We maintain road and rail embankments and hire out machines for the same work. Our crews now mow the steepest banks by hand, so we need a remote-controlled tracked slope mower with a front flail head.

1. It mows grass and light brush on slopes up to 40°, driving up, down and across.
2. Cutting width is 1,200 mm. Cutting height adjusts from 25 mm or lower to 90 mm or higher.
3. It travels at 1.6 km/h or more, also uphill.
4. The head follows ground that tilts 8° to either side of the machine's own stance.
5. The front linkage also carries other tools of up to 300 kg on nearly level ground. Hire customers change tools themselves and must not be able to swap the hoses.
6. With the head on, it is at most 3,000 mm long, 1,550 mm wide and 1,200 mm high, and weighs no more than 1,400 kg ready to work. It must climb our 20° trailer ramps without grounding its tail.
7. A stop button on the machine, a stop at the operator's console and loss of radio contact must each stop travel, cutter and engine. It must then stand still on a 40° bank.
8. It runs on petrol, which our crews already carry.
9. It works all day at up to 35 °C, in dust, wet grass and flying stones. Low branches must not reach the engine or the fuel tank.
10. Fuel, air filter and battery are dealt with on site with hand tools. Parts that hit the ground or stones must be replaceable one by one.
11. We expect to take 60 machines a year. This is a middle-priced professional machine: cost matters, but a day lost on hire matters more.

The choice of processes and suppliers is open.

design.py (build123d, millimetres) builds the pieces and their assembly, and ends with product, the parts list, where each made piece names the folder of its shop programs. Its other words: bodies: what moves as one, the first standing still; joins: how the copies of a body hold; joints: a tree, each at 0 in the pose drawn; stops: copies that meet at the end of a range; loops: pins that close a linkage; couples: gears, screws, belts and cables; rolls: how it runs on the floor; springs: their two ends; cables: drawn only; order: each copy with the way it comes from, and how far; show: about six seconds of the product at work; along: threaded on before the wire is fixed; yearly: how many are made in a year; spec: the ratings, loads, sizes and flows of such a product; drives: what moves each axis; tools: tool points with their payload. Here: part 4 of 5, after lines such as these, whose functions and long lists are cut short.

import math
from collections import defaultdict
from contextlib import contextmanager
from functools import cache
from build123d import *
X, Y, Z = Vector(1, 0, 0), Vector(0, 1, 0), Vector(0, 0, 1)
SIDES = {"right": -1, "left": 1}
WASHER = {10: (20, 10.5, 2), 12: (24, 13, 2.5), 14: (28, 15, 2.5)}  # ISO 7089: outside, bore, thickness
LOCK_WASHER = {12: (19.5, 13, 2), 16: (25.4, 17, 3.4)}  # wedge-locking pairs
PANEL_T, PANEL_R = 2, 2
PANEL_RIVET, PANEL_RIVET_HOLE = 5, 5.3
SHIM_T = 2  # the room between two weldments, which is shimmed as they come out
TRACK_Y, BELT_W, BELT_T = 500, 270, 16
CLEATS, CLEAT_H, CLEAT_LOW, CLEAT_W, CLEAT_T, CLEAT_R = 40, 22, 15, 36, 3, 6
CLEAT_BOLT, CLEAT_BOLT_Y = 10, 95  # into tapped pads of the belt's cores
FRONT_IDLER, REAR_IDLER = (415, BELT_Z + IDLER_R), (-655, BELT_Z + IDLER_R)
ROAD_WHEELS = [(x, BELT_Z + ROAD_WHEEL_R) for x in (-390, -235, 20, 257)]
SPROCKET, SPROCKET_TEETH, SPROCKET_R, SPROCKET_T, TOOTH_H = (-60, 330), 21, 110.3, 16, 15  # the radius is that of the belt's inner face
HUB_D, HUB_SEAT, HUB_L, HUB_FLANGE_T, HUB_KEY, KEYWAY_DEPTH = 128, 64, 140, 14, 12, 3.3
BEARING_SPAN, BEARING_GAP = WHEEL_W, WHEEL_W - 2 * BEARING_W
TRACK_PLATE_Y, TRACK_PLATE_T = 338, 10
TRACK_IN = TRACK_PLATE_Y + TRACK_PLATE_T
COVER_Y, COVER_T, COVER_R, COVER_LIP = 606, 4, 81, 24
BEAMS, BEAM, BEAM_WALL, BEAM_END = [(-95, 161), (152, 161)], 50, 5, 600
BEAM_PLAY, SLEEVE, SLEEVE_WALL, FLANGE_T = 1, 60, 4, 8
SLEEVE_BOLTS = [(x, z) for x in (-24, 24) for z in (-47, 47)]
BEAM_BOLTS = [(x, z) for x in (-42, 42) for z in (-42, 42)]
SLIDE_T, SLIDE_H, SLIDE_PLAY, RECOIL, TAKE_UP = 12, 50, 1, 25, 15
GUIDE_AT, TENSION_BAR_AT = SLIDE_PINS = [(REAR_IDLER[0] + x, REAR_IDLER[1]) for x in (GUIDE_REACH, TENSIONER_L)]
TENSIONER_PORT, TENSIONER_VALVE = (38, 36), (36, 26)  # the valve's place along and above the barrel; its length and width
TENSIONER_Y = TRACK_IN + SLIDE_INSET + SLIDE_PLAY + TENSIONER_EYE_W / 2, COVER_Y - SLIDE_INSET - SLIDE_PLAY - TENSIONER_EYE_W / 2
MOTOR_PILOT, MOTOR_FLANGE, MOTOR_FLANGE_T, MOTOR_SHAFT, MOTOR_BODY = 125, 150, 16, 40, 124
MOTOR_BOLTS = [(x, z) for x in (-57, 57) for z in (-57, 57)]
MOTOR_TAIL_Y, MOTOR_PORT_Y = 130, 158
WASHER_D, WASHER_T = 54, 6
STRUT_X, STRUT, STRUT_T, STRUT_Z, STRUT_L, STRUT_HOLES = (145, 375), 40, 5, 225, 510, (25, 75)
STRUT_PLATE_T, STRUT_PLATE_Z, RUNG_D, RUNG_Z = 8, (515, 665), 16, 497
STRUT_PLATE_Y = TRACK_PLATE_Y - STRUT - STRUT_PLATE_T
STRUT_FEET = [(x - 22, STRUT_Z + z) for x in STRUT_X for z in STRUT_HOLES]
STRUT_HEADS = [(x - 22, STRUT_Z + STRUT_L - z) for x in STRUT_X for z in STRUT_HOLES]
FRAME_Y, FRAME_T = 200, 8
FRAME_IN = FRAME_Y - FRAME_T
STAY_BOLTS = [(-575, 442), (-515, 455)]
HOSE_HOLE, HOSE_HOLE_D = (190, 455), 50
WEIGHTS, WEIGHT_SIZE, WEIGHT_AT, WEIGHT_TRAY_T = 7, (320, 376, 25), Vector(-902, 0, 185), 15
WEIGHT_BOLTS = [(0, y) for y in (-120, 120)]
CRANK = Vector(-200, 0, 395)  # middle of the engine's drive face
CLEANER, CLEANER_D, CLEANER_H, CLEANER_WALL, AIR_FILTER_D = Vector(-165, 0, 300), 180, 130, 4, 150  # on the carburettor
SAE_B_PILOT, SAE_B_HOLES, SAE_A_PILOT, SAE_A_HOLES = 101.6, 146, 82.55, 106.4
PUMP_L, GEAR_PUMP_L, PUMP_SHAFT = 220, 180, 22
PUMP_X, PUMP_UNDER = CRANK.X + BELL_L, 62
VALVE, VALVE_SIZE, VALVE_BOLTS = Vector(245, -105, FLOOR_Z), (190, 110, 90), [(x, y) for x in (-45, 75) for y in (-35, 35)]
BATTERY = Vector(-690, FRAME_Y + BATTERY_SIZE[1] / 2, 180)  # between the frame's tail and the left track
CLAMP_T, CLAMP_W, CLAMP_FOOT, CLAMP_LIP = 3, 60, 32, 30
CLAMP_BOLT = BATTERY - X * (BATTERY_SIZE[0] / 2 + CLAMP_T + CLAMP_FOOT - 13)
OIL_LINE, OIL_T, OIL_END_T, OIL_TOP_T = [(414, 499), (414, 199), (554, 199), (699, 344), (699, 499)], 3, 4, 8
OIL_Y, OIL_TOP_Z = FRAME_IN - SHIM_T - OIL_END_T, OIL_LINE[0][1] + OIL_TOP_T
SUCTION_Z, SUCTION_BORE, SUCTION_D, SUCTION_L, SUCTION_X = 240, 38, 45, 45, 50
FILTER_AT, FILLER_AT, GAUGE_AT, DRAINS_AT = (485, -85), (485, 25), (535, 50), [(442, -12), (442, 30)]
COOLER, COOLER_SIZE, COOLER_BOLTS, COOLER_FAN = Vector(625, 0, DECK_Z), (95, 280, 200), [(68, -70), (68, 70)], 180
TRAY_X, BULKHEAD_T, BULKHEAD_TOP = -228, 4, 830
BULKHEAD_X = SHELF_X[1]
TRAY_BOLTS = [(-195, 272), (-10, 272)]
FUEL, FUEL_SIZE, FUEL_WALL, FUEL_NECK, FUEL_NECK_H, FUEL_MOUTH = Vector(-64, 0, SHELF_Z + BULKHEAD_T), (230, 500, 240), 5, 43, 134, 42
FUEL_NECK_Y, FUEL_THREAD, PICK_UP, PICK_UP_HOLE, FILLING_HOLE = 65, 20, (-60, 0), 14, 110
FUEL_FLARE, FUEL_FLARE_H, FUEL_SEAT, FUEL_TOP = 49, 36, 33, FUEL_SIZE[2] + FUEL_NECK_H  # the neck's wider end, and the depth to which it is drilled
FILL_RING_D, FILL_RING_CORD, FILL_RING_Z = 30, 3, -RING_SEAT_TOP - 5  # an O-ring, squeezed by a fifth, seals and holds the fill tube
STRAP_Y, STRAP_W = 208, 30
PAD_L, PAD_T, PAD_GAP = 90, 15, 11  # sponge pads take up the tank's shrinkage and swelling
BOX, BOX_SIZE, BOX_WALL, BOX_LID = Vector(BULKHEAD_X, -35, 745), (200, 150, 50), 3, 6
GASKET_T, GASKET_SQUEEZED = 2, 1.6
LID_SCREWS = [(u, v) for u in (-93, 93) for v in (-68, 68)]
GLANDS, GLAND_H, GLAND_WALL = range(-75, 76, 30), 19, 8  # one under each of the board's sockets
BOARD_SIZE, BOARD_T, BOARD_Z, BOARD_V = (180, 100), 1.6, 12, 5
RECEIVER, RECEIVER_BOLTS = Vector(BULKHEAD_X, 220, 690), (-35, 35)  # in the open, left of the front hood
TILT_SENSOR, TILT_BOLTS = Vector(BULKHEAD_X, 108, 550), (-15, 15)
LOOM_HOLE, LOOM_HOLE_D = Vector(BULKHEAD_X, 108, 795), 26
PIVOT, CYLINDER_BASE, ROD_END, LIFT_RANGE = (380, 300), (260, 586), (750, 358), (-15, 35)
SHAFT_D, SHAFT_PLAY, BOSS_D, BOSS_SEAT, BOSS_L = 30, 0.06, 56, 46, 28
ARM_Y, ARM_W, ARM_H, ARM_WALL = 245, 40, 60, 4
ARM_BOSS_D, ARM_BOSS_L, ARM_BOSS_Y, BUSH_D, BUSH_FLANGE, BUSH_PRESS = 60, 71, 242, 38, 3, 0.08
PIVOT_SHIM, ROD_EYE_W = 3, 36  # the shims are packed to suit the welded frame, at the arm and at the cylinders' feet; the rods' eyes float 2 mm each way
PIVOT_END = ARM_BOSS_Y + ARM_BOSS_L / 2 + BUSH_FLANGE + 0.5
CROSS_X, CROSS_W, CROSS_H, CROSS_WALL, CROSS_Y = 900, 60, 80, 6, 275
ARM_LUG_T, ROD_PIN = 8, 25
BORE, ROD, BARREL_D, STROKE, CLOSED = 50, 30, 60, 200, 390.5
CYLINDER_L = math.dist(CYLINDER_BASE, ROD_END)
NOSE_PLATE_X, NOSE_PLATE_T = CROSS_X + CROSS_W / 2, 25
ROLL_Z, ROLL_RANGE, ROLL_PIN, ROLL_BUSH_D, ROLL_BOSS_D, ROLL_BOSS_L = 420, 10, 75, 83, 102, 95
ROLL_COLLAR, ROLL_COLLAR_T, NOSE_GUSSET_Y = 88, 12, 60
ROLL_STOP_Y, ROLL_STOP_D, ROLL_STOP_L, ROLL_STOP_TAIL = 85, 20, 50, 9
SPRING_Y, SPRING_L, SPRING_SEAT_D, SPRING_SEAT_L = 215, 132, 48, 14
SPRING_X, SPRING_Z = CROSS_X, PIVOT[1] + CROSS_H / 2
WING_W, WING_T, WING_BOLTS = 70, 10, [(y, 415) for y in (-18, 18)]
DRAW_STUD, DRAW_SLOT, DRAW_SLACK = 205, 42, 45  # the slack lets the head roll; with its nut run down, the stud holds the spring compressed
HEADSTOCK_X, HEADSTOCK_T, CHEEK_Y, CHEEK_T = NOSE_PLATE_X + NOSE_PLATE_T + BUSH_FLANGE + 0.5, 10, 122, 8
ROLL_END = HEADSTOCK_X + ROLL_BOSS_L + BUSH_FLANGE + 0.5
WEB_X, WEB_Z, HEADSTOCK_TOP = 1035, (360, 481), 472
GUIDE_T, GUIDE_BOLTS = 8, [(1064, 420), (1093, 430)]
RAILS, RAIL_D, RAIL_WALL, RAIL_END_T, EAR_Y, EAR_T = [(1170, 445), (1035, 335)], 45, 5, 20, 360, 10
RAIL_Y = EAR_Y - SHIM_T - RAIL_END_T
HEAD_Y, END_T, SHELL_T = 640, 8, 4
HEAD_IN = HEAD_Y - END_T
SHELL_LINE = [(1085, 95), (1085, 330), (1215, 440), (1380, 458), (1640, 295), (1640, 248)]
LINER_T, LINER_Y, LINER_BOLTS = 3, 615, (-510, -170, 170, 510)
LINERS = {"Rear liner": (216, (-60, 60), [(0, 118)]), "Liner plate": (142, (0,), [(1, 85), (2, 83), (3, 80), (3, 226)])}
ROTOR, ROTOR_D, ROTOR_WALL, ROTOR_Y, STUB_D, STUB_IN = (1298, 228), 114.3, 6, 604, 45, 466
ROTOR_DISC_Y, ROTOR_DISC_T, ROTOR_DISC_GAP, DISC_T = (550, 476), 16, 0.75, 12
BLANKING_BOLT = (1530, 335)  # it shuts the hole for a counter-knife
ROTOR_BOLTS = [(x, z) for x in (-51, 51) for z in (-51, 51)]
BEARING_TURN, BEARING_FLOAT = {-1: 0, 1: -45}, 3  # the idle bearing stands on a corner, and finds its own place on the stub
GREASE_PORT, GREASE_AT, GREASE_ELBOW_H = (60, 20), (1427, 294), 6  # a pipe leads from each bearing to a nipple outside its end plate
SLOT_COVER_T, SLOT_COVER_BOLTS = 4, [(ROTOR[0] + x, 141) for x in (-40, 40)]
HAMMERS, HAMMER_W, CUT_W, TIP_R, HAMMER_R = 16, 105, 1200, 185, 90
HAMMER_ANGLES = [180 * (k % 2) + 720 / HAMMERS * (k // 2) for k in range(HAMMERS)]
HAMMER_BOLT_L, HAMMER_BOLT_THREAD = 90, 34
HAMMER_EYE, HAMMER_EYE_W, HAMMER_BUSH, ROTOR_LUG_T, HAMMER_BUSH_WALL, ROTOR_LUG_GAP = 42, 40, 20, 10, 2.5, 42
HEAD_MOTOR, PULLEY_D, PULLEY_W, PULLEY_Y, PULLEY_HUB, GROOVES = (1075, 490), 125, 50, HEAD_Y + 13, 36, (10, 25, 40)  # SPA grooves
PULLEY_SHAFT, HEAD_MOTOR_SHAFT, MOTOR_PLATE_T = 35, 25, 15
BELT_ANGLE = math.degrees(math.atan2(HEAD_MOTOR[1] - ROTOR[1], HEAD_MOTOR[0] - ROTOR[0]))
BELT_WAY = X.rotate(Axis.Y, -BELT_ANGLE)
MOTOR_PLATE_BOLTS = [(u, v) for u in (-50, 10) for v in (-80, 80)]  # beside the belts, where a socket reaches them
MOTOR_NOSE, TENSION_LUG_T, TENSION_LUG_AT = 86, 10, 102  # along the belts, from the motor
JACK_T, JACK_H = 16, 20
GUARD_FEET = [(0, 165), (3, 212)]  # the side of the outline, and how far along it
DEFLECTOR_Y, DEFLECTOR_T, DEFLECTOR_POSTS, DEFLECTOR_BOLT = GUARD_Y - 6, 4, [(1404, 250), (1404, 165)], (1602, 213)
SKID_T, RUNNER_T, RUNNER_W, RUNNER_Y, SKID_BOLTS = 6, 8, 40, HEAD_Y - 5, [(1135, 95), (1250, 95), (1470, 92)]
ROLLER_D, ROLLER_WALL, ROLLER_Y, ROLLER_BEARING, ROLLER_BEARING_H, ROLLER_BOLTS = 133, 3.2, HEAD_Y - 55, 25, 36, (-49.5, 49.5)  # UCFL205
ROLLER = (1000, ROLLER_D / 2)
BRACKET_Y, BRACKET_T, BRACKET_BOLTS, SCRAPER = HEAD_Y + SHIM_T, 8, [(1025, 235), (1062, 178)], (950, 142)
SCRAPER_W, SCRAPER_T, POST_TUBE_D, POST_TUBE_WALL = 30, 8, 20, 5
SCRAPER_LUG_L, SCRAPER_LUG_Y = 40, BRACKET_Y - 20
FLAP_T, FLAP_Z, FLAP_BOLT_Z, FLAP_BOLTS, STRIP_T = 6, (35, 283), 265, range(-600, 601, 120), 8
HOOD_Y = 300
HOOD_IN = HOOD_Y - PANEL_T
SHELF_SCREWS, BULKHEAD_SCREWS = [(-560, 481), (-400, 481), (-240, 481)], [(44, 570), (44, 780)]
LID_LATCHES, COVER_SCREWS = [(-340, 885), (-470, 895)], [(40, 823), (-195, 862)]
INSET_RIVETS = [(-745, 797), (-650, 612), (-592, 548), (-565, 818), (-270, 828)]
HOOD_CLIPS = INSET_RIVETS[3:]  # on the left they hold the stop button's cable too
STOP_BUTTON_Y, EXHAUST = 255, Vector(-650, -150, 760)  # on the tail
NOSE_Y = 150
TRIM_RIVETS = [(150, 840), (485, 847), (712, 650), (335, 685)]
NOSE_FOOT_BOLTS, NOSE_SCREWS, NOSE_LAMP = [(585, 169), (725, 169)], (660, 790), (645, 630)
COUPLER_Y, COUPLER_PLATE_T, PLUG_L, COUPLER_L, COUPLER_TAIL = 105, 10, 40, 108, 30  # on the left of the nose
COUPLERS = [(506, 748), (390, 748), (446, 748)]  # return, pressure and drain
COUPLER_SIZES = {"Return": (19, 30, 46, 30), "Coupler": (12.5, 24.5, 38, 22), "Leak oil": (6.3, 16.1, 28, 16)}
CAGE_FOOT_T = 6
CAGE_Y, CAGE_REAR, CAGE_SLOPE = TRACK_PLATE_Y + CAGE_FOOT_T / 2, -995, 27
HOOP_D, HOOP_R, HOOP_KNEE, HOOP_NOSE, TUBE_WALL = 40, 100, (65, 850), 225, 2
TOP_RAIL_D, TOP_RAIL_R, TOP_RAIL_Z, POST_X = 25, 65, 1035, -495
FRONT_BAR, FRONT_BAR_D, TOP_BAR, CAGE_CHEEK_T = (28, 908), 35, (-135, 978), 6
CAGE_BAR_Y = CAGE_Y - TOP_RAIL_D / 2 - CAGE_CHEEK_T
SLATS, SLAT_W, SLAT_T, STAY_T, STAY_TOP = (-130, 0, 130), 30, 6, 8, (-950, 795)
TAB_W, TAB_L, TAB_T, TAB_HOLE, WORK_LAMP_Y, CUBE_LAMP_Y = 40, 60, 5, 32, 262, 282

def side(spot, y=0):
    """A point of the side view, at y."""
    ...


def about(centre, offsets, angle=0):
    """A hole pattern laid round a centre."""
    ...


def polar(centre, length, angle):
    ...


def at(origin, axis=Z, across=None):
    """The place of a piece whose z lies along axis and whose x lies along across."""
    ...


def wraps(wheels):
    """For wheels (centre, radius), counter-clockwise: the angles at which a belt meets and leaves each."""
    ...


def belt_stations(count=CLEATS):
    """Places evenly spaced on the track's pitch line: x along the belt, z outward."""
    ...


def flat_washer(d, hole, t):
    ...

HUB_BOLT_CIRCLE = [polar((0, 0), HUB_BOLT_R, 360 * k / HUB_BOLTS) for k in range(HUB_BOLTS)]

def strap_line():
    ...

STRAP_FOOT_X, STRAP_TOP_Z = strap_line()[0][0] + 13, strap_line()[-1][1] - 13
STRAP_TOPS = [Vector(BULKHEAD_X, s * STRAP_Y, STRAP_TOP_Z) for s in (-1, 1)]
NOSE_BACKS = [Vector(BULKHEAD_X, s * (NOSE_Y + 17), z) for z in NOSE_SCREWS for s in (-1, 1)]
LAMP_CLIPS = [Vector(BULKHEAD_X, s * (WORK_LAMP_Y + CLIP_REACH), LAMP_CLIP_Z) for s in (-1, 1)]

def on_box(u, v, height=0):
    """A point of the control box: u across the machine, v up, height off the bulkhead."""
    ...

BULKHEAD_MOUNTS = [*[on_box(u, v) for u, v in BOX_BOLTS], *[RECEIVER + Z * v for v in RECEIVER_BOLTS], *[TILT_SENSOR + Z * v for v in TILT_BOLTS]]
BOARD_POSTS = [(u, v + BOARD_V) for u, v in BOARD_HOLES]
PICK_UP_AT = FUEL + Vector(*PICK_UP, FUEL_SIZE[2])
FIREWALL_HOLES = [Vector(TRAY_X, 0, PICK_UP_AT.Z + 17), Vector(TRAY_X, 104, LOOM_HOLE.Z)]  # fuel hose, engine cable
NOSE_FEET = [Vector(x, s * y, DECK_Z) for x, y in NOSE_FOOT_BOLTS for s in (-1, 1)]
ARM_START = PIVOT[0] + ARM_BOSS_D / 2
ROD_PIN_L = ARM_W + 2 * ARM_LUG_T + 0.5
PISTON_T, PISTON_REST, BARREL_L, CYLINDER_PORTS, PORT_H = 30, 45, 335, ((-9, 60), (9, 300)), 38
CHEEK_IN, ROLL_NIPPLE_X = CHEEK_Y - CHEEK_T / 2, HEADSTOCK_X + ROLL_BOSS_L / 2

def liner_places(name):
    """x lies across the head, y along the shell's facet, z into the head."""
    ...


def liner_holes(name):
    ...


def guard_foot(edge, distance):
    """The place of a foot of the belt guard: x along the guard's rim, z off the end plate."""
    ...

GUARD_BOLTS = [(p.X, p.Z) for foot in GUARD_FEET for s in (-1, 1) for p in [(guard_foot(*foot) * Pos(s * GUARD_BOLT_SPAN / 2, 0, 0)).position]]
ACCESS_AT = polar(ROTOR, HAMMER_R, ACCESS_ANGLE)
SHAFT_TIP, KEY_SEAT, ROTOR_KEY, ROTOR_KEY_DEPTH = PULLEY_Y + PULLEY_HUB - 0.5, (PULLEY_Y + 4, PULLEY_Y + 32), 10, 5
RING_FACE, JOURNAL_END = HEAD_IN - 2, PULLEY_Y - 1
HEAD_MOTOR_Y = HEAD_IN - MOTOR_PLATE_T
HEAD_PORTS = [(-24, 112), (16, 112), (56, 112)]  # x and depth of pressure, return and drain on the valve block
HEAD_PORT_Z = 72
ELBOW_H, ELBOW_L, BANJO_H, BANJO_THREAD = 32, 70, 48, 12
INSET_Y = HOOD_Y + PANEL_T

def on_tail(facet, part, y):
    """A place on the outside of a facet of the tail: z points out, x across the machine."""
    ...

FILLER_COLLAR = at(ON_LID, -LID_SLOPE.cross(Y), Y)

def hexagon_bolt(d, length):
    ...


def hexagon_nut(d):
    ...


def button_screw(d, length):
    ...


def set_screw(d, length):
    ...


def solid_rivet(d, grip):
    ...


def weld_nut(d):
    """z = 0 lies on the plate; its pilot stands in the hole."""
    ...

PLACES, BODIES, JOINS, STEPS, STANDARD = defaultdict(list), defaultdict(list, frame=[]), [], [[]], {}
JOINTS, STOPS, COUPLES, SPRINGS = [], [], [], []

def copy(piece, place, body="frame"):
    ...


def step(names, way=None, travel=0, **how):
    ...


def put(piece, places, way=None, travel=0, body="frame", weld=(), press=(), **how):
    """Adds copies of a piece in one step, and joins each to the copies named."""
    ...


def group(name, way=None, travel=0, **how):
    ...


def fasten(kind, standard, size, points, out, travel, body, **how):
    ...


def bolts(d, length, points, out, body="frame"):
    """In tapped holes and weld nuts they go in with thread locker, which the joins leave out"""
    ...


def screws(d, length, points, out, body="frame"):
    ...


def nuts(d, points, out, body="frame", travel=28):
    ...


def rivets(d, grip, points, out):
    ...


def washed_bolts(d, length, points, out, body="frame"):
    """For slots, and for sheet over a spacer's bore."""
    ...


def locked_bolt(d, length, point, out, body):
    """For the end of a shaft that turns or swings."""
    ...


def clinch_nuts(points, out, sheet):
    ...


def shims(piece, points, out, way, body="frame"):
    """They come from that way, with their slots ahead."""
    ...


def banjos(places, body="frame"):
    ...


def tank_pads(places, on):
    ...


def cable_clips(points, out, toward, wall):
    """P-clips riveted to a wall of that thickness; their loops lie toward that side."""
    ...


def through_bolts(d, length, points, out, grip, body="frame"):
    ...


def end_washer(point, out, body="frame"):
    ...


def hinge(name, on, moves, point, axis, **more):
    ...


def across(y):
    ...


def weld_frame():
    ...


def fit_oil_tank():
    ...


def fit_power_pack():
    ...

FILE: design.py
def fit_bulkhead():
    with group("bulkhead", Z, 380):
        wall = put("Bulkhead", Pos())
        stops = put("Tank stop", [at(FUEL + Y * s * (FUEL_SIZE[1] / 2 + PAD_GAP + BULKHEAD_T / 2)) for s in (-1, 1)], Z, 20, weld=[wall])
        put("Firewall", Pos(), Z, 20, weld=[wall])
        clinch_nuts(STRAP_TOPS, X, wall)
        clinch_nuts([p - X * BULKHEAD_T for p in NOSE_BACKS], -X, wall)
        for s, clip in zip((-1, 1), LAMP_CLIPS):
            clinch_nuts([side(p, s * (HOOD_IN - BULKHEAD_T)) for p in BULKHEAD_SCREWS], -Y * s, wall)
            cable_clips([clip], X, -Y * s, BULKHEAD_T)
        with group("control box", X, 30):
            put("Control box", at(BOX, X))
            put("Cable gland", [at(on_box(u, -BOX_SIZE[1] / 2, GLAND_H), -Z) for u in GLANDS], -Z, 15)
            put("Controller board", at(on_box(0, BOARD_V, BOARD_Z), X), X, 50)
            screws(3, 8, [on_box(u, v, BOARD_Z + BOARD_T) for u, v in BOARD_POSTS], X)
            put("Control box gasket", at(on_box(0, 0, BOX_SIZE[2]), X), X, 20)
            put("Control box lid", at(on_box(0, 0, BOX_SIZE[2] + GASKET_SQUEEZED), X), X, 20)
            screws(4, 16, [on_box(u, v, BOX_SIZE[2] + GASKET_SQUEEZED + BOX_LID) for u, v in LID_SCREWS], X)
        put("Receiver", at(RECEIVER, X), X, 30)
        put("Tilt sensor", at(TILT_SENSOR, X), X, 30)
        screws(6, 10, [p - X * BULKHEAD_T for p in BULKHEAD_MOUNTS], -X)
        put("Loom grommet", at(LOOM_HOLE, -X), X, 15)
        put("Firewall grommet", [at(p, X) for p in FIREWALL_HOLES], -X, 15)
        tank_pads([at((BULKHEAD_X - BULKHEAD_T, s * 130, FUEL.Z + FUEL_SIZE[2] / 2), -X, Z) for s in (-1, 1)], wall)
        for s, stop in zip((-1, 1), stops):
            tank_pads([at(FUEL + Vector(0, s * (FUEL_SIZE[1] / 2 + PAD_GAP), 50), -Y * s)], stop)
    screws(6, 12, [Vector(x, s * y, FUEL.Z) for x, y in TRAY_BOLTS for s in (-1, 1)], Z)
    back, top = strap_line()[2]
    with group("fuel tank in its straps", Z, 380):
        straps = put("Tank strap", [across(s * STRAP_Y) for s in (-1, 1)])
        for s, strap in zip((-1, 1), straps):
            tank_pads([at((back, s * STRAP_Y, FUEL.Z + FUEL_SIZE[2] / 2), X, Z), at((FUEL.X, s * STRAP_Y, top), -Z)], strap)
        tank = put("Fuel tank", at(FUEL), X - Z, 400)
        with group("fill tube", Z, 180):
            tube = put("Fill tube", at(FUEL + Vector(0, FUEL_NECK_Y, FUEL_TOP)))
            put("Fill tube ring", at(FUEL + Vector(0, FUEL_NECK_Y, FUEL_TOP + FILL_RING_Z)), in_place="opened", press=[tube, tank])
        seal = put("Fuel grommet", at(PICK_UP_AT, -Z), Z, 20)
        put("Fuel pick up", at(PICK_UP_AT), Z, FUEL_SIZE[2] + 10, press=[seal])
    screws(6, 16, [Vector(STRAP_FOOT_X, s * STRAP_Y, FUEL.Z + PANEL_T) for s in (-1, 1)], Z)
    screws(6, 12, [p - X * (BULKHEAD_T + PANEL_T) for p in STRAP_TOPS], -X)


def fit_lift():
    axis = Vector(NOSE_PLATE_X, 0, ROLL_Z)
    with group("lift arm", X, 460):
        cross = put("Arm cross tube", at((CROSS_X, 0, PIVOT[1]), -Y), body="arm")
        bosses = []
        for s in (-1, 1):
            beam = put("Arm beam", at((ARM_START, s * ARM_Y, PIVOT[1]), X), -X, 30, "arm", weld=[cross])
            cheeks = [put("Arm cheek", across(s * ARM_Y + k * (ARM_W + ARM_LUG_T) / 2), Y * k, 30, "arm", weld=[beam]) for k in (-1, 1)]
            bosses.append(put("Arm boss", at(side(PIVOT, s * (ARM_BOSS_Y - ARM_BOSS_L / 2)), Y * s, Z), Y * s, 90, "arm", weld=cheeks))
        plate = put("Nose plate", at(axis, X), X, 30, "arm", weld=[cross])
        put("Roll pin", at(axis + X * NOSE_PLATE_T, X), -X, 140, "arm", weld=[plate])
        put("Nose gusset", [across(s * NOSE_GUSSET_Y) for s in (-1, 1)], Z, 150, "arm", weld=[cross, plate])
        put("Roll stop", [at(axis + Y * s * ROLL_STOP_Y, X) for s in (-1, 1)], X, 50, "arm", weld=[plate])
        put("Weld nut M10", [at((SPRING_X, s * SPRING_Y, SPRING_Z)) for s in (-1, 1)], Z, 10, "arm", weld=[cross])
        put("Spring seat", [at((SPRING_X, s * SPRING_Y, SPRING_Z)) for s in (-1, 1)], Z, 20, "arm", weld=[cross])
        for s, boss in zip((-1, 1), bosses):
            for k in (-1, 1):
                put("Arm bush", at(side(PIVOT, s * ARM_BOSS_Y + k * ARM_BOSS_L / 2), Y * k), Y * k, 35, "arm", press=[boss])
        put("Grease nipple", [at(side(PIVOT, s * ARM_BOSS_Y) + Z * ARM_BOSS_D / 2) for s in (-1, 1)], Z, 20, "arm")
    put("Pivot shim", [at(side(PIVOT, s * FRAME_Y), Y * s) for s in (-1, 1)], -Z, 80)
    put("Pivot shaft", at(side(PIVOT), Y), Y, 2 * PIVOT_END + 20)
    hinge("lift", "frame", "arm", side(PIVOT), -Y, range=list(LIFT_RANGE))
    way = (side(ROD_END) - side(CYLINDER_BASE)).normalized()
    for hand, s in SIDES.items():
        end_washer(side(PIVOT, s * PIVOT_END), Y * s)
        base, eye = side(CYLINDER_BASE, s * ARM_Y), side(ROD_END, s * ARM_Y)
        step([copy("Cylinder barrel", at(base, way, Y), f"{hand} barrel"), copy("Cylinder rod", at(eye, way, Y), f"{hand} rod")], Z, 300)
        head = eye - Y * s * (ARM_W / 2 + ARM_LUG_T)
        put("Rod pin", at(head, Y * s), -Y * s, 62, "arm")
        end_washer(head + Y * s * ROD_PIN_L, Y * s, "arm")
        hinge(f"{hand} barrel", "frame", f"{hand} barrel", base, Y, range=[-22, 9])
        JOINTS.append({"name": f"{hand} ram", "type": "slide", "on": f"{hand} barrel", "moves": f"{hand} rod", "at": list(eye), "axis": list(way),
                       "range": [CLOSED - CYLINDER_L, CLOSED + STROKE - CYLINDER_L]})
    put("Pivot shim", [at(side(CYLINDER_BASE, s * y), Y * s) for y in (FRAME_Y, STRUT_PLATE_Y - PIVOT_SHIM) for s in (-1, 1)], Z, 80)
    put("Cylinder shaft", at(side(CYLINDER_BASE), Y), Y, 2 * STRUT_PLATE_Y + 20)
    tips = [side(p, s * (FRAME_IN - BOSS_L + 10)) + Z * (SHAFT_D - SHAFT_PLAY) / 2 for p in (PIVOT, CYLINDER_BASE) for s in (-1, 1)]
    fasten("Set screw", "ISO4026", "M8x12", [tip + Z * 12 for tip in tips], Z, 20, "frame")


def fit_wheel(piece, name, spot, s, on):
    out, middle = Y * s, side(spot, s * TRACK_Y)
    with group(name, out, 160):
        wheel = put(piece, at(middle, out), body=name)
        for k in (-1, 1):
            place = at(middle + out * k * BEARING_GAP / 2, out * k)
            step([copy("Bearing inner ring", place, on), copy("Bearing outer ring", place, name)], out * k, 40)
            JOINS.append([BODIES[name][-1], wheel, "press"])
            if k < 0:
                put("Bearing spacer", at(middle - out * BEARING_GAP / 2, out), out, 45, on)
    hinge(name, on, name, middle, Y)
    return wheel


def fit_tension_cylinder(y, out, travel, fork):
    pair = [copy("Tension cylinder", at(side(TENSION_BAR_AT, y), -X, -Y)), copy("Tension rod", at(side(REAR_IDLER, y), -X, -Y), fork)]
    step(pair, out, travel)
    return pair


def fit_track(hand, s):
    out, sprocket, fork = Y * s, f"{hand} sprocket", f"{hand} idler fork"
    inboard, outboard, hub = s * TRACK_PLATE_Y, s * (COVER_Y + COVER_T), side(SPROCKET, s * TRACK_Y)
    axles = [FRONT_IDLER, *ROAD_WHEELS]
    with group(f"{hand} track unit", out, 500):
        plate = put("Track plate", across(s * (TRACK_PLATE_Y + TRACK_PLATE_T / 2)))
        for p in BEAMS:
            sleeve = put("Track sleeve", at(side(p, s * TRACK_IN), out), out, 30, weld=[plate])
            put("Sleeve flange", at(side(p, s * (COVER_Y - FLANGE_T)), out), out, 30, weld=[sleeve])
        with group(sprocket, Z, 250):
            put("Sprocket hub", at(hub, out), body=sprocket)
            disc = put("Sprocket disc", at(hub, -Y), out, 85, sprocket)
            bolts(12, 30, [(at(hub, out) * Pos(*p, SPROCKET_T / 2)).position for p in HUB_BOLT_CIRCLE], out, sprocket)
        with group(f"{hand} travel motor", -out, 240):
            step([copy("Travel motor", at(side(SPROCKET, inboard), out)), copy("Travel shaft", at(hub, out), sprocket)])
            put("Sprocket key", at(hub + X * (MOTOR_SHAFT / 2 - 5), out), X, 15, sprocket)
        for x, z in MOTOR_BOLTS:
            put("Lock nut M12", at(side(SPROCKET, s * TRACK_IN) + Vector(x, 0, z), out), Vector(x, 0, z), 90)
        bolts(12, 45, [side(p, s * (TRACK_PLATE_Y - MOTOR_FLANGE_T)) for p in about(SPROCKET, MOTOR_BOLTS)], -out)
        end_washer(hub + out * HUB_L / 2, out, sprocket)
        put("Spindle", [at(side(p, s * TRACK_Y), out) for p in axles], out, 30)
        bolts(12, 30, [side(p, inboard) for p in axles], -out)
        put("Guide pin", at(side(GUIDE_AT, s * TRACK_IN), out), out, 30)
        bolts(12, 20, [side(GUIDE_AT, inboard)], -out)
        slide = put("Tension slide", Pos(side(REAR_IDLER, s * (TRACK_IN + SLIDE_PLAY + SLIDE_T / 2))), out, 40, fork)
        cylinder = fit_tension_cylinder(s * TENSIONER_Y[0], out, 80, fork)
        put("Tension spindle", at(side(REAR_IDLER, s * TRACK_Y), out), out, 80, fork)
        bolts(12, 30, [side(REAR_IDLER, s * (TRACK_IN + SLIDE_PLAY))], -out, fork)
        bar = put("Tension bar", at(side(TENSION_BAR_AT, s * (TRACK_IN + COVER_Y) / 2), out), out, 80)
        bolts(12, 30, [side(TENSION_BAR_AT, inboard)], -out)
        names = [f"{hand} rear idler", f"{hand} front idler"] + [f"{hand} road wheel {k + 1}" for k in range(len(ROAD_WHEELS))]
        wheels = [fit_wheel("Idler" if "idler" in name else "Road wheel", name, p, s, fork if p == REAR_IDLER else "frame") for name, p in zip(names, [REAR_IDLER, *axles])]
        put("Spindle spacer", [at(side(p, s * (TRACK_Y + BEARING_SPAN / 2)), out) for p in axles], out, 110)
        put("Tension spacer", at(side(REAR_IDLER, s * (TRACK_Y + BEARING_SPAN / 2)), out), out, 110, fork)
        fit_tension_cylinder(s * TENSIONER_Y[1], out, 80, fork)
        belt, runs = put("Track belt", across(s * TRACK_Y), in_place="opened"), defaultdict(list)
        for station in belt_stations():
            runs[tuple(round(v, 4) for v in Plane(station).z_dir)].append(across(s * TRACK_Y) * station * Pos(0, 0, BELT_T / 2))
        for places in runs.values():
            way = Plane(places[0]).z_dir
            put("Cleat", places, way, 30)
            bolts(CLEAT_BOLT, 16, [(p * Pos(0, k * CLEAT_BOLT_Y, CLEAT_T)).position for p in places for k in (-1, 1)], way)
        put("Tension slide", Pos(side(REAR_IDLER, s * (COVER_Y - SLIDE_PLAY - SLIDE_T / 2))), out, 50, fork)
        bolts(12, 30, [side(REAR_IDLER, s * (COVER_Y - SLIDE_PLAY))], out, fork)
        with group(f"{hand} track cover", out, 60):
            put(f"Track cover {hand}", Pos())
            put("Guide pin", at(side(GUIDE_AT, s * COVER_Y), -out), -out, 30)
            bolts(12, 16, [side(GUIDE_AT, outboard)], out)
        bolts(12, 25, [side(TENSION_BAR_AT, outboard)], out)
        washed_bolts(12, 25, [side(p, outboard) for p in ROAD_WHEELS], out)
        put("End washer", at(side(FRONT_IDLER, outboard), out), out, 15)
        bolts(12, 30, [side(FRONT_IDLER, outboard) + out * WASHER_T], out)
        bolts(8, 16, [side(p, outboard) for beam in BEAMS for p in about(beam, SLEEVE_BOLTS)], out)
        with group(f"{hand} struts", -out, 60):
            tie = put("Strut plate", across(s * (STRUT_PLATE_Y + STRUT_PLATE_T / 2)))
            struts = put("Strut", [at((x, inboard, STRUT_Z + STRUT_L * (s < 0)), Z * s, -X) for x in STRUT_X], out, 50, weld=[tie])
            put("Strut rung", at((STRUT_X[0], s * (TRACK_PLATE_Y - STRUT / 2), RUNG_Z), X), -out, 60, weld=struts)
            put("Strut tie", across(s * (TRACK_PLATE_Y - STRUT_T / 2)), out, 30, weld=struts)
        bolts(10, 16, [side(p, s * (TRACK_PLATE_Y - STRUT_T)) for p in STRUT_FEET], -out)
    bolts(10, 20, [side(p, s * (TRACK_PLATE_Y - FLANGE_T)) for beam in BEAMS for p in about(beam, BEAM_BOLTS)], -out)
    bolts(12, 30, [side(CYLINDER_BASE, s * (STRUT_PLATE_Y + STRUT_PLATE_T))], out)
    hinge(f"{hand} track", "frame", sprocket, hub, Y)
    JOINTS.append({"name": f"{hand} tensioner", "type": "slide", "on": "frame", "moves": fork, "at": list(side(REAR_IDLER, s * TRACK_Y)), "axis": list(X),
                   "range": [0, RECOIL], "holds_by": cylinder})
    STOPS.extend({"joint": f"{hand} tensioner", "at": end, "between": pair} for end, pair in ((0, [wheels[0], belt]), (RECOIL, [slide, bar])))
    COUPLES.extend({"follows": name, "drive": f"{hand} track", "between": [wheel, disc], "belt": belt} for name, wheel in zip(names, wheels))

def fit_engine_hood():
    with group("engine hood", -X, 900):
        tail = put("Hood tail", Pos())
        for hand, s in SIDES.items():
            out = Y * s
            panel = put("Hood side", across(s * (HOOD_Y - PANEL_T / 2)), out, 30, weld=[tail])
            clinch_nuts([side(p, s * HOOD_IN) for p in (*LID_LATCHES, *COVER_SCREWS)], -out, panel)
            with group(f"{hand} intake", out, 30):
                inset = put("Hood inset", across(s * (HOOD_Y + PANEL_T / 2)))
                put(f"Intake {hand}", Pos(), out, 30, weld=[inset])
            rivets(PANEL_RIVET, 2 * PANEL_T, [side(p, s * INSET_Y) for p in INSET_RIVETS if s < 0 or p not in HOOD_CLIPS], out)
        cable_clips([side(p, HOOD_IN) for p in HOOD_CLIPS], -Y, Z, 2 * PANEL_T)
        button = on_tail(1, 0.5, STOP_BUTTON_Y)
        put("Stop button", button, Plane(button).z_dir, 55)
        put("Panel nut", button * Pos(0, 0, -PANEL_T) * Rot(180, 0, 0), -Plane(button).z_dir, 50)
    for s in (-1, 1):
        screws(6, 12, [side(p, s * HOOD_Y) for p in (*SHELF_SCREWS, BULKHEAD_SCREWS[0])] + [side(BULKHEAD_SCREWS[1], s * INSET_Y)], Y * s)
    put("Tank cover", Pos(), Z, 100)
    put("Filler collar", FILLER_COLLAR, Z, 40, press=["Fuel tank-1"])
    for s in (-1, 1):
        screws(6, 10, [side(p, s * INSET_Y) for p in COVER_SCREWS], Y * s)


def fit_service_parts():
    """Fuel cap, air filter, lid, front hood and battery go on and come off with the cage and the tracks in place."""
    put("Fuel cap", at(FUEL + Vector(0, FUEL_NECK_Y, FUEL_TOP)), Z, 180)
    put("Air filter", at(CRANK + CLEANER + Z * CLEANER_WALL), Z, 400)
    put("Air cleaner cover", at(CRANK + CLEANER + Z * CLEANER_H), Z, 280)
    put("Lid latch", at(CRANK + CLEANER + Z * (CLEANER_H + CLEANER_WALL)), Z, 20)
    put("Hood lid", Pos(), path=[[0, 0, 60], [-40, 0, 0], [0, 0, 300]])
    for s in (-1, 1):
        put("Lid latch", [at(side(p, s * INSET_Y), Y * s) for p in LID_LATCHES], Y * s, 20)
    with group("front hood", Z, 330):
        skin = put("Nose skin", Pos())
        for hand, s in SIDES.items():
            put(f"Nose side {hand}", Pos(), Y * s, 30, weld=[skin])
        for hand, s in SIDES.items():
            put(f"Nose trim {hand}", Pos(), Y * s, 40)
            rivets(PANEL_RIVET, 2 * PANEL_T, [side(p, s * (NOSE_Y + PANEL_T)) for p in TRIM_RIVETS], Y * s)
            put("Cube lamp", at(side(NOSE_LAMP, s * NOSE_Y), Y * s), Y * s, 30)
            bolts(8, 16, [side(NOSE_LAMP, s * (NOSE_Y - PANEL_T))], -Y * s)
    bolts(8, 16, [p + Z * PANEL_T for p in NOSE_FEET], Z)
    screws(6, 12, [p + X * PANEL_T for p in NOSE_BACKS], X)
    for kind, p in zip(COUPLER_SIZES, COUPLERS):  # a ring of balls under the sleeve latches each socket
        JOINS.append([put(f"{kind} socket", at(side(p, COUPLER_Y), Y), Y, 55), f"{kind} plug-1", "press"])
    put("Battery", at(BATTERY), -X, 520)
    put("Battery clamp", at(BATTERY), -X, 320)
    through_bolts(8, 20, [CLAMP_BOLT - Z * CLAMP_T], -Z, 2 * CLAMP_T)


def fit_counterweights():
    for k in range(WEIGHTS):
        put("Counterweight", at(WEIGHT_AT + Z * k * WEIGHT_SIZE[2]), path=[[0, 0, 5], [-340, 0, 0]])
    bolts(16, 200, [WEIGHT_AT + Vector(x, y, WEIGHTS * WEIGHT_SIZE[2]) for x, y in WEIGHT_BOLTS], Z)


WORK_LAMPS = [at((FRONT_BAR[0] + FRONT_BAR_D / 2, s * WORK_LAMP_Y, FRONT_BAR[1]), X) for s in (-1, 1)]
CUBE_LAMPS = [at((TOP_BAR[0], s * CUBE_LAMP_Y, TOP_BAR[1] + TOP_RAIL_D / 2), Z, Y) for s in (-1, 1)]


def fit_cage():
    for s in (-1, 1):
        put("Cage stay", across(s * (FRAME_Y + STAY_T / 2)), path=[[0, 0, -11], [-250, 0, 0]])
        bolts(10, 25, [side(p, s * (FRAME_Y + STAY_T)) for p in STAY_BOLTS], Y * s)
    with group("cage", Z, 350):
        hoop = put("Cage hoop", Pos())
        posts = put("Cage post", [at((POST_X, s * CAGE_Y, HOOP_KNEE[1]), X, Z) for s in (-1, 1)], Z, 30, weld=[hoop])
        rail = put("Cage rail", Pos(), Z, 60, weld=[hoop, *posts])
        cheeks = [put("Cage cheek", across(s * (CAGE_BAR_Y + CAGE_CHEEK_T / 2)), -Y * s, 40, weld=[rail]) for s in (-1, 1)]
        front = put("Cage front bar", at(side(FRONT_BAR, -CAGE_BAR_Y), Y), Z, 160, weld=cheeks)
        top = put("Cage top bar", at(side(TOP_BAR, -CAGE_BAR_Y), Y), Z, 100, weld=cheeks)
        angle = wraps([(FRONT_BAR, FRONT_BAR_D / 2), (TOP_BAR, TOP_RAIL_D / 2)])[0][1]
        a, b = side(polar(FRONT_BAR, (FRONT_BAR_D + SLAT_T) / 2, angle)), side(polar(TOP_BAR, (TOP_RAIL_D + SLAT_T) / 2, angle))
        put("Cage slat", [at((a + b) / 2 + Y * y, a - b, Y) for y in SLATS], Z, 40, weld=[front, top])
        put("Lamp tab", WORK_LAMPS, X, 30, weld=[front])
        put("Lamp tab", CUBE_LAMPS, Z, 30, weld=[top])
        put("Cage foot", [across(s * CAGE_Y) for s in (-1, 1)], -Z, 60, weld=[hoop])
        put("Hoop lug", [across(s * (FRAME_Y + 1.5 * STAY_T)) for s in (-1, 1)], X - Z, 40, weld=[hoop])
        for piece, tabs, turn, way in (("Work lamp", WORK_LAMPS, 0, X), ("Cube lamp", CUBE_LAMPS, -90, Z)):
            put(piece, [tab * Pos(0, TAB_HOLE, TAB_T) * Rot(0, 0, turn) for tab in tabs], way, 30)
            bolts(8, 16, [(tab * Pos(0, TAB_HOLE, 0)).position for tab in tabs], -way)
    for s in (-1, 1):
        through_bolts(10, 25, [side(p, s * (TRACK_PLATE_Y + CAGE_FOOT_T)) for p in STRUT_HEADS], Y * s, CAGE_FOOT_T + STRUT_T)
        through_bolts(10, 30, [side(STAY_TOP, s * (FRAME_Y + 2 * STAY_T))], Y * s, 2 * STAY_T)


def fit_rotor():
    """The welded rotor is balanced at speed, and its hammers are sorted by weight; the small balance weights are left out"""
    with group("rotor", -Z, 380):
        tube = put("Rotor tube", at(side(ROTOR, -ROTOR_Y), Y), body="rotor")
        for piece, s in (("Drive stub", -1), ("Idle stub", 1)):
            with group(piece.lower(), Y * s, ROTOR_Y - STUB_IN + 10):
                stub = put(piece, at(side(ROTOR), Y * s), body="rotor")
                discs = [put("Rotor disc", at(side(ROTOR, s * y), Y * s), -Y * s, y - STUB_IN + 20, "rotor", weld=[stub]) for y in ROTOR_DISC_Y]
            JOINS.append([discs[0], tube, "weld"])
        stations = [((k / (HAMMERS - 1) - 0.5) * (CUT_W - HAMMER_W), X.rotate(Axis.Y, -angle)) for k, angle in enumerate(HAMMER_ANGLES)]
        for y, way in stations:
            put("Rotor lug", [at(side(ROTOR, y + k * (ROTOR_LUG_GAP + ROTOR_LUG_T) / 2), -Y, way) for k in (-1, 1)], way, 40, "rotor", weld=[tube])
        for k, (y, way) in enumerate(stations, 1):
            pivot, out, grip = side(ROTOR, y) + way * HAMMER_R, Y * math.copysign(1, y), ROTOR_LUG_GAP + 2 * ROTOR_LUG_T
            with group(f"hammer {k}", way, 130):
                put("Hammer", at(pivot, -Y, way), body=f"hammer {k}")
                put("Hammer bush", at(pivot - Y * ROTOR_LUG_GAP / 2, Y), Y, 50, "rotor")
            put("Hammer bolt", at(pivot + out * grip / 2, out), out, HAMMER_BOLT_L + 5, "rotor")
            nuts(14, [pivot - out * grip / 2], -out, "rotor", HAMMER_BOLT_L - grip + 2)
            hinge(f"hammer {k}", "rotor", f"hammer {k}", pivot, Y, slack=True)
        for s in (-1, 1):
            place = at(side(ROTOR, s * HEAD_IN), -Y * s, X.rotate(Axis.Y, BEARING_TURN[s]))
            step([copy("Rotor bearing", place, "head"), copy("Rotor bearing ring", place, "rotor")], Y * s, 120)
    for s in (-1, 1):  # the bolts' heads lie inside, where a hammer that has swung back passes them
        for x, z in about((0, 0), ROTOR_BOLTS, BEARING_TURN[s]):
            over_tube = [[0, 0, 20], [s * 95 - x, 0, 0]] if z > 1 else []
            fasten("Bolt", "ISO4017", "M14x35", [side(ROTOR, s * (HEAD_IN - 15)) + Vector(x, 0, z)], -Y * s, 0, "head", path=[[0, -s * 36, 0], *over_tube, [0, 0, -400]])
    put("Slot cover", across(SLOT_COVER_T / 2 - HEAD_IN), -Z, 130, "head")
    bolts(8, 12, [side(p, SLOT_COVER_T - HEAD_IN) for p in SLOT_COVER_BOLTS], Y, "head")
    hinge("rotor", "head", "rotor", side(ROTOR), -Y)


def fit_rotor_drive():
    flange_at = side(HEAD_MOTOR, -HEAD_MOTOR_Y)
    along, jack = BELT_WAY, flange_at + Y * JACK_H / 2
    with group("rotor motor", Y, 90):
        plate = put("Motor plate", at(flange_at, -Y, along), body="head")
        put("Jack block", at(jack + along * (MOTOR_NOSE - JACK_T), along, Y), Y, 20, "head", weld=[plate])
        step([copy("Head motor", at(flange_at, -Y), "head"), copy("Head motor shaft", at(side(HEAD_MOTOR), -Y), "rotor motor")], Y, 80)
        for ear in about((0, 0), [(0, -SAE_A_HOLES / 2), (0, SAE_A_HOLES / 2)], BELT_ANGLE):
            put("Bolt M10x25", at(flange_at + side(ear, 12), Y), body="head", path=[[0, 27, 0], list(side(ear) * 2)])
        banjos([at(flange_at + Vector(x, depth, HEAD_PORT_Z)) for x, depth in HEAD_PORTS], "head")
    washed_bolts(10, 25, [side(p, -HEAD_Y) for p in about(HEAD_MOTOR, MOTOR_PLATE_BOLTS, BELT_ANGLE)], -Y, "head")
    put("Rotor spacer", at(side(ROTOR, -RING_FACE), -Y), -Y, 70, "rotor")
    for name, centre, body, key_foot in (("Rotor", ROTOR, "rotor", PULLEY_SHAFT / 2 - ROTOR_KEY_DEPTH), ("Motor", HEAD_MOTOR, "rotor motor", HEAD_MOTOR_SHAFT / 2 - 4)):
        put(f"{name} key", at(side(centre, -sum(KEY_SEAT) / 2) + X * key_foot, -Y), X, 15, body)
        put(f"{name} pulley", at(side(centre, -PULLEY_Y), -Y), -Y, 45, body)
        end_washer(side(centre, -PULLEY_Y - PULLEY_HUB), -Y, body)
    # The belts are endless, and go on with the motor slid toward the rotor
    belts = put("V belt", [at(side(ROTOR, -PULLEY_Y - z), -Y, along) for z in GROOVES], body="head", in_place="opened")
    bolts(10, 50, [jack + along * (TENSION_LUG_AT + TENSION_LUG_T)], along, "head")
    with group("belt guard", -Y, 90):
        rim = put("Guard rim", Pos(), body="head")
        put("Belt guard", Pos(), -Y, 20, "head", weld=[rim])
        put("Guard foot", [guard_foot(*foot) for foot in GUARD_FEET], Y, 20, "head", weld=[rim])
    bolts(8, 12, [side(p, -HEAD_Y - PANEL_T) for p in GUARD_BOLTS], -Y, "head")
    put("Deflector post", [at(side(p, -HEAD_Y), -Y) for p in DEFLECTOR_POSTS], -Y, 90, "head")
    put("Deflector", Pos(), -Y, 90, "head")
    bolts(8, 75, [side(p, -DEFLECTOR_Y) for p in DEFLECTOR_POSTS], -Y, "head")
    bolts(8, 12, [side(DEFLECTOR_BOLT, -HEAD_Y - DEFLECTOR_T)], -Y, "head")
    hinge("rotor motor", "head", "rotor motor", side(HEAD_MOTOR), -Y)
    COUPLES.append({"follows": "rotor motor", "drive": "rotor", "between": ["Motor pulley-1", "Rotor pulley-1"], "belt": belts[1]})


def fit_roller():
    with group("roller and brackets", -X - Z, 250):
        rise = (side(SCRAPER) - side(ROLLER) + Z * 400).normalized()
        scraper = at(side(SCRAPER), Y, rise)
        put("Scraper", scraper, body="head")
        for s in (-1, 1):
            with group(f"roller bracket {s:+}", Y * s, 50):
                bracket = put("Roller bracket", across(s * (BRACKET_Y + BRACKET_T / 2)), body="head")
                put("Scraper lug", scraper * Pos(0, SCRAPER_T, s * SCRAPER_LUG_Y), -Y * s, 20, "head", weld=[bracket])
        bolts(10, 16, [(scraper * Pos(0, -SCRAPER_T / 2, s * SCRAPER_LUG_Y)).position for s in (-1, 1)], rise.cross(Y), "head")
        with group("roller", -Z, 130):
            tube = put("Roller tube", at(side(ROLLER, -ROLLER_Y), Y), body="roller")
            for s in (-1, 1):
                disc = put("Roller disc", at(side(ROLLER, s * ROLLER_Y), Y * s), Y * s, 30, "roller", weld=[tube])
                put("Roller stub", at(side(ROLLER), Y * s), Y * s, 40, "roller", weld=[disc])
            for s in (-1, 1):
                place = at(side(ROLLER, s * BRACKET_Y), -Y * s)
                step([copy("Roller bearing", place, "head"), copy("Roller bearing ring", place, "roller")], Y * s, 45)
        for s in (-1, 1):
            points = [side(ROLLER, s * (BRACKET_Y + BRACKET_T)) + X * x for x in ROLLER_BOLTS]
            seats = [p - Y * s * (BRACKET_T + 13) for p in points]
            fasten("Washer", "ISO7089", "M14", seats, -Y * s, 0, "head", path=[[0, 0, -80]])
            put("Lock nut M14", [at(p - Y * s * WASHER[14][2], -Y * s) for p in seats], -Z, 80, "head")
            bolts(14, 45, points, Y * s, "head")
    for s in (-1, 1):
        shims("Head shim", [side(p, s * HEAD_Y) for p in BRACKET_BOLTS], Y * s, -X, "head")
        through_bolts(12, 40, [side(p, s * (BRACKET_Y + BRACKET_T)) for p in BRACKET_BOLTS], Y * s, BRACKET_T + SHIM_T + END_T, "head")
    hinge("ground roller", "head", "roller", side(ROLLER), Y)


def fit_head():
    axis, lip = Vector(HEADSTOCK_X, 0, ROLL_Z), SHELL_LINE[-1][0]
    with group("head", X, 140):
        shell = put("Head shell", Pos(), body="head")
        for piece, s in (("Drive end plate", -1), ("Idle end plate", 1)):
            end = put(piece, across(s * (HEAD_Y - END_T / 2)), Y * s, 30, "head", weld=[shell])
            spots = [side(p, s * HEAD_Y) for p in about(ROTOR, ROTOR_BOLTS, BEARING_TURN[s])]
            put("Weld nut M14", [at(p, Y * s, (p - side(ROTOR, p.Y)).cross(Y)) for p in spots], Y * s, 15, "head", weld=[end])
            put("Grease elbow", at(side(GREASE_AT, s * HEAD_IN), -Y * s, side(GREASE_AT) - side(ROTOR)), -Y * s, 25, "head")
        put("Tension lug", at(side(HEAD_MOTOR, -HEAD_IN) + BELT_WAY * TENSION_LUG_AT, BELT_WAY, Y), Y, 20, "head", weld=["Drive end plate-1"])
        for hand, s in SIDES.items():
            put(f"Head ear {hand}", across(s * (EAR_Y + EAR_T / 2)), Z - X, 60, "head", weld=[shell])
        with group("headstock", Z - X, 250):
            plate = put("Headstock plate", at(axis, X), body="head")
            boss = put("Roll boss", at(axis, X, Z), X, 30, "head", weld=[plate])
            web = put("Headstock web", at((WEB_X, 0, ROLL_Z), X), X, 40, "head", weld=[boss])
            cheeks = put("Headstock cheek", [across(-CHEEK_Y), across(CHEEK_Y)], X, 100, "head", weld=[plate, web])
            put("Headstock top", Pos(0, 0, HEADSTOCK_TOP), Z, 40, "head", weld=[plate, web, *cheeks])
            rails = put("Head rail", [at(side(p, -RAIL_Y), Y) for p in RAILS], Y, 520, "head", weld=cheeks)
            for p, rail in zip(RAILS, rails):
                for s in (-1, 1):
                    put("Rail end", at(side(p, s * RAIL_Y), Y * s), Y * s, 20, "head", weld=[rail])
            put("Hose guide", across(CHEEK_Y + (CHEEK_T + GUIDE_T) / 2), Z, 120, "head")
            bolts(8, 16, [side(p, CHEEK_Y + CHEEK_T / 2 + GUIDE_T) for p in GUIDE_BOLTS], Y, "head")
            put("Grease nipple", at((ROLL_NIPPLE_X, 0, ROLL_Z + ROLL_BOSS_D / 2)), Z, 25, "head")
            put("Roll bush", at(axis, -X), -X, 45, "head", press=[boss])
            put("Roll bush", at(axis + X * ROLL_BOSS_L, X), X, 45, "head", press=[boss])
        for s in (-1, 1):
            shims("Head shim", [side(p, s * EAR_Y) for p in RAILS], -Y * s, Z, "head")
            bolts(16, 35, [side(p, s * (EAR_Y + EAR_T)) for p in RAILS], Y * s, "head")
            bolts(8, 12, [side(BLANKING_BOLT, s * HEAD_Y)], Y * s, "head")
        for name in LINERS:
            for place in liner_places(name):
                inward = Plane(place).z_dir
                put(name, place, body="head", path=[list(inward * 60), [0, 0, -500]])
                through_bolts(8, 20, [(place * Pos(*spot, LINER_T)).position for spot in liner_holes(name)], inward, SHELL_T + LINER_T, "head")
        put("Front flap", at((lip - SHELL_T, 0, 0), -X, -Y), -Z, 250, "head")
        put("Flap strip", at((lip - SHELL_T - FLAP_T, 0, FLAP_BOLT_Z), -X, -Y), -Z, 250, "head")
        bolts(8, 20, [Vector(lip, y, FLAP_BOLT_Z) for y in FLAP_BOLTS], X, "head")
        fit_rotor()
        put("Access plug", at(side(ACCESS_AT, HEAD_Y), -Y), Y, 20, "head")
        for hand, s in SIDES.items():
            with group(f"{hand} skid", Y * s, 40):
                runner = put("Skid runner", across(s * RUNNER_Y), body="head")
                put("Skid plate", across(s * (HEAD_Y + SKID_T / 2)), Z, 140, "head", weld=[runner])
            through_bolts(10, 30, [side(p, s * (HEAD_Y + SKID_T)) for p in SKID_BOLTS], Y * s, SKID_T + END_T, "head")
        fit_roller()
        fit_rotor_drive()
    put("Roll washer", at((ROLL_END, 0, ROLL_Z), X), Z, 120, "arm")
    locked_bolt(16, 35, Vector(ROLL_END + 8, 0, ROLL_Z), X, "arm")
    for hand, s in SIDES.items():
        foot = Vector(SPRING_X, s * SPRING_Y, SPRING_Z)
        put("Draw stud", at(foot - Z * 3), Z, 215, "arm")
        SPRINGS.append({"copy": put("Heavy roll spring" if s < 0 else "Roll spring", at(foot), Z, 215, "arm"), "from": ["arm", list(foot)], "to": ["head", list(foot + Z * SPRING_L)]})
        with group(f"{hand} spring bracket", Z, 90):
            bracket = put("Spring bracket", across(s * SPRING_Y), body="head")
            put("Spring seat", at(foot + Z * SPRING_L, -Z), -Z, 70, "head", weld=[bracket])
        bolts(10, 20, [Vector(HEADSTOCK_X + HEADSTOCK_T, s * SPRING_Y + y, z) for y, z in WING_BOLTS], X, "head")
        nuts(10, [foot + Z * (SPRING_L + WING_T + DRAW_SLACK)], Z, "arm")
    # The head rolls at any height, as the ground lets it; on a level floor it has to be lifted first
    hinge("head roll", "arm", "head", axis, X, range=[-ROLL_RANGE, ROLL_RANGE], after={"lift": 20})
    STOPS.extend({"joint": "head roll", "at": s * ROLL_RANGE, "between": ["Roll stop-1", "Headstock plate-1"]} for s in (-1, 1))


def standard_part(name):
    """The shape of a screw, nut, washer or rivet, from its name."""
    kind, size = name.rsplit(" ", 1)
    sizes = [float(v) for v in size.lstrip("M").split("x")]
    shapes = {"Bolt": hexagon_bolt, "Screw": button_screw, "Set screw": set_screw, "Rivet": solid_rivet, "Lock nut": hexagon_nut,
              "Weld nut": weld_nut, "Washer": lambda d: flat_washer(*WASHER[d]), "Lock washer": lambda d: flat_washer(*LOCK_WASHER[d])}
    return shapes[kind](*sizes)


def placed(name, piece=None):
    piece = piece or standard_part(name)
    return [piece.moved(place) for place in PLACES[name]]


weld_frame()
fit_oil_tank()
fit_power_pack()
fit_bulkhead()
fit_lift()
fit_counterweights()
for hand, s in SIDES.items():
    fit_track(hand, s)
fit_engine_hood()
fit_cage()
fit_service_parts()
fit_head()


# ---------------------------------------------------------------- hoses and cables
# Most crimped hose ends, port adapters, hose clips, cable lugs and plugs are left out

CABLES = []


def run(d, *corners, bend=3.4, finish="black rubber"):
    """A hose or cable from corner to corner, bent to so many diameters. A body's name hands it over to that body; "slack" lets it hang free."""
    body, points, through = "frame", [], []
    for corner in corners:
        if isinstance(corner, str):
            body = corner
        else:
            points.append((body, Vector(corner)))
    ways = [(b - a).normalized() for (_, a), (_, b) in zip(points, points[1:])]
    for (body, p), before, after in zip(points[1:], ways, ways[1:]):
        half = math.radians(before.get_angle(after) / 2)
        reach, inward = bend * d * math.tan(half), (after - before).normalized()
        through += [(body, p - before * reach, before), (body, p + inward * reach * math.tan(half / 2), (before + after).normalized()), (body, p + after * reach, after)]
    through = [(*points[0], ways[0]), *through, (*points[-1], ways[-1])]
    CABLES.append({"d": d, "finish": finish, "through": [[body, list(p), list(way)] for body, p, way in through if body != "slack"]})


def lead(gland, d, *routes):
    """Cables that share a socket and its gland. Each drops to the height that its route starts with."""
    for k, (drop, *corners) in enumerate(routes):
        height, u = polar((GLAND_H, GLANDS[gland]), 0.51 * d / math.sin(math.pi / len(routes)), 90 + 360 * k / len(routes))
        socket = on_box(u, BOARD_V - BOARD_SIZE[1] / 2, height)
        run(d, socket, (socket.X, socket.Y, drop), *corners)


def down_to(end, z):
    end = Vector(end)
    return (end.X, end.Y, z), end


VALVE_TOP, VALVE_BACK, PORT_X = VALVE.Z + VALVE_SIZE[2], VALVE.X - VALVE_SIZE[0] / 2, SPROCKET[0] + 62
DRAIN_TIPS = [Vector(x - ELBOW_L, y, OIL_TOP_Z + ELBOW_H) for x, y in DRAINS_AT]
FILTER_PORT = Vector(*FILTER_AT, OIL_TOP_Z + 90)
COOLER_INLETS = [Vector(COOLER.X - COOLER_SIZE[0] / 2, -118, COUPLERS[0][1] - down) for down in (0, 38)]  # both open into its upper tank


def lay_pump_hoses():
    inlet = Vector(PUMP_X + PUMP_L + SUCTION_X, 0, SUCTION_Z)
    run(SUCTION_D + 10, (OIL_LINE[0][0] - SUCTION_L, 0, SUCTION_Z), inlet + X * SUCTION_L)
    run(16, (inlet.X - SUCTION_D / 2, 0, 283), *down_to((30, 20, CRANK.Z - PUMP_UNDER), 283), bend=3.05)  # to the charge pump
    run(21, (218, -41, CRANK.Z), *down_to((218, -106, VALVE_TOP), CRANK.Z), bend=3.05)  # rotor section
    run(13, (262, -36, CRANK.Z), *down_to((262, -90, VALVE_TOP), CRANK.Z))  # lift section
    run(13, (VALVE_BACK, -62, 240), (90, -62, 240), (70, -30, 295), (70, -30, CRANK.Z - PUMP_UNDER))  # charge pressure, for the brakes
    run(13, (105, -10, CRANK.Z + 55), (105, -10, DRAIN_TIPS[0].Z), DRAIN_TIPS[0])  # case drain
    run(21, COOLER_INLETS[1], COOLER_INLETS[1] - X * 100, *down_to((324, -103, VALVE_TOP), COOLER_INLETS[1].Z))  # the valve block's tank line
    run(21, (COOLER_INLETS[0].X, FILTER_PORT.Y, FILTER_PORT.Z), FILTER_PORT + X * 48)  # the cooler's outlet
    for s in (-1, 1):
        for port, x, z in ((-1, 58, 435), (-28, 92, 408)):
            run(17, (PORT_X, s * MOTOR_PORT_Y, SPROCKET[1] + port), (x, s * MOTOR_PORT_Y, SPROCKET[1] + port), (x, s * MOTOR_PORT_Y, z), (x, s * 68, z), bend=3.1)
        run(10, (SPROCKET[0], s * MOTOR_TAIL_Y, 295), (SPROCKET[0], s * 30, 295), (SPROCKET[0], s * 30, CRANK.Z - PUMP_UNDER))  # motor drain
        run(10, (PORT_X, s * 142, SPROCKET[1]), (36, s * 142, SPROCKET[1]), (65, s * 125, 262), (105, s * 22 - 110, 262), (VALVE_BACK, s * 22 - 110, 262))  # brake
    tail = PICK_UP_AT + Vector(-20, 0, 17)
    run(10, tail, (-263, 0, tail.Z), (-263, 0, 665), (CRANK.X - 95, 0, 665), bend=3.1)


def lay_tension_hoses():
    """From each travel motor's second brake port, through the track plate's window, to the inner cylinder; a pipe goes on to the outer one."""
    x, z = TENSION_BAR_AT[0] - TENSIONER_PORT[0], TENSION_BAR_AT[1] + TENSIONER_PORT[1]
    (inner, outer), (length, width), y = TENSIONER_Y, TENSIONER_VALVE, 312
    for s in (-1, 1):
        run(10, (SPROCKET[0] - MOTOR_BODY / 2, s * y, SPROCKET[1]), (-200, s * y, SPROCKET[1]), (-225, s * y, 200), (-255, s * inner, 195), (-340, s * inner, z), (x + length / 2, s * inner, z))
        run(8, (x, s * (inner + width / 2), z), (x, s * (outer - width / 2), z), finish="zinc steel")


def lay_lift_hoses():
    """They run back along each barrel, and loop round its pin."""
    way = (side(ROD_END) - side(CYLINDER_BASE)).normalized()
    for hand, s in SIDES.items():
        for aside, port in CYLINDER_PORTS:
            x, y = HOSE_HOLE[0] - s * aside, s * (ARM_Y + 8) + aside
            over_pin = side(CYLINDER_BASE, s * ARM_Y + aside) + way.cross(Y) * PORT_H
            across_pump = [(x, 150, HOSE_HOLE[1]), (x, 90, 482), *down_to((x, -62, VALVE_TOP), 482)] if s > 0 else down_to((x, -100, VALVE_TOP), HOSE_HOLE[1])
            run(11, f"{hand} barrel", over_pin + way * (port - 11), over_pin - way * 75, "slack", (140, y, 560), "frame", (x, y, HOSE_HOLE[1]), *across_pump)


def lay_head_hoses():
    """Return, pressure and drain hang in a deep bight beside the arm, between the head and the couplers; it still sags with the head at its lowest."""
    back, pressure, drain = (side(p, COUPLER_Y - COUPLER_TAIL) for p in COUPLERS)
    run(21, back, (back.X, COOLER_INLETS[0].Y, back.Z), COOLER_INLETS[0], bend=3.2)
    run(21, pressure, (pressure.X, -72, pressure.Z), *down_to((322, -72, VALVE_TOP), 560))
    run(13, drain, (drain.X, DRAIN_TIPS[1].Y, drain.Z), (315, DRAIN_TIPS[1].Y, 620), DRAIN_TIPS[1] - X * 51, DRAIN_TIPS[1])
    bights, sags = ((1032, 205, 498), (1045, 250, 509), (1065, 245, 486)), ((680, 305, 390), (620, 334, 400), (660, 360, 420))
    for (x, depth), spot, d, knee, bight, sag in zip(HEAD_PORTS, COUPLERS, (26, 26, 21), (535, 555, 515), bights, sags):
        tip, coupler = side(HEAD_MOTOR, -HEAD_MOTOR_Y) + Vector(x, depth + ELBOW_L, HEAD_PORT_Z + ELBOW_H), side(spot, COUPLER_Y + COUPLER_L)
        run(d, "head", tip, tip + Y * 25, (tip.X, -200, knee), bight, (CROSS_X, sag[1], bight[2] + 5), "arm", sag, "frame", (coupler.X, sag[1], coupler.Z), coupler)


def lay_grease_pipes():
    """They lie close on the end plates, clear of the hammers."""
    (reach, height), toward = GREASE_PORT, (side(GREASE_AT) - side(ROTOR)).normalized()
    for s, turn in BEARING_TURN.items():
        port, elbow = (side(polar(ROTOR, reach, -turn), s * (HEAD_IN - height)), side(GREASE_AT, s * (HEAD_IN - GREASE_ELBOW_H)))
        run(4, "head", port, port + X.rotate(Axis.Y, turn) * 16, elbow - toward * 24, elbow - toward * 6, finish="zinc steel")
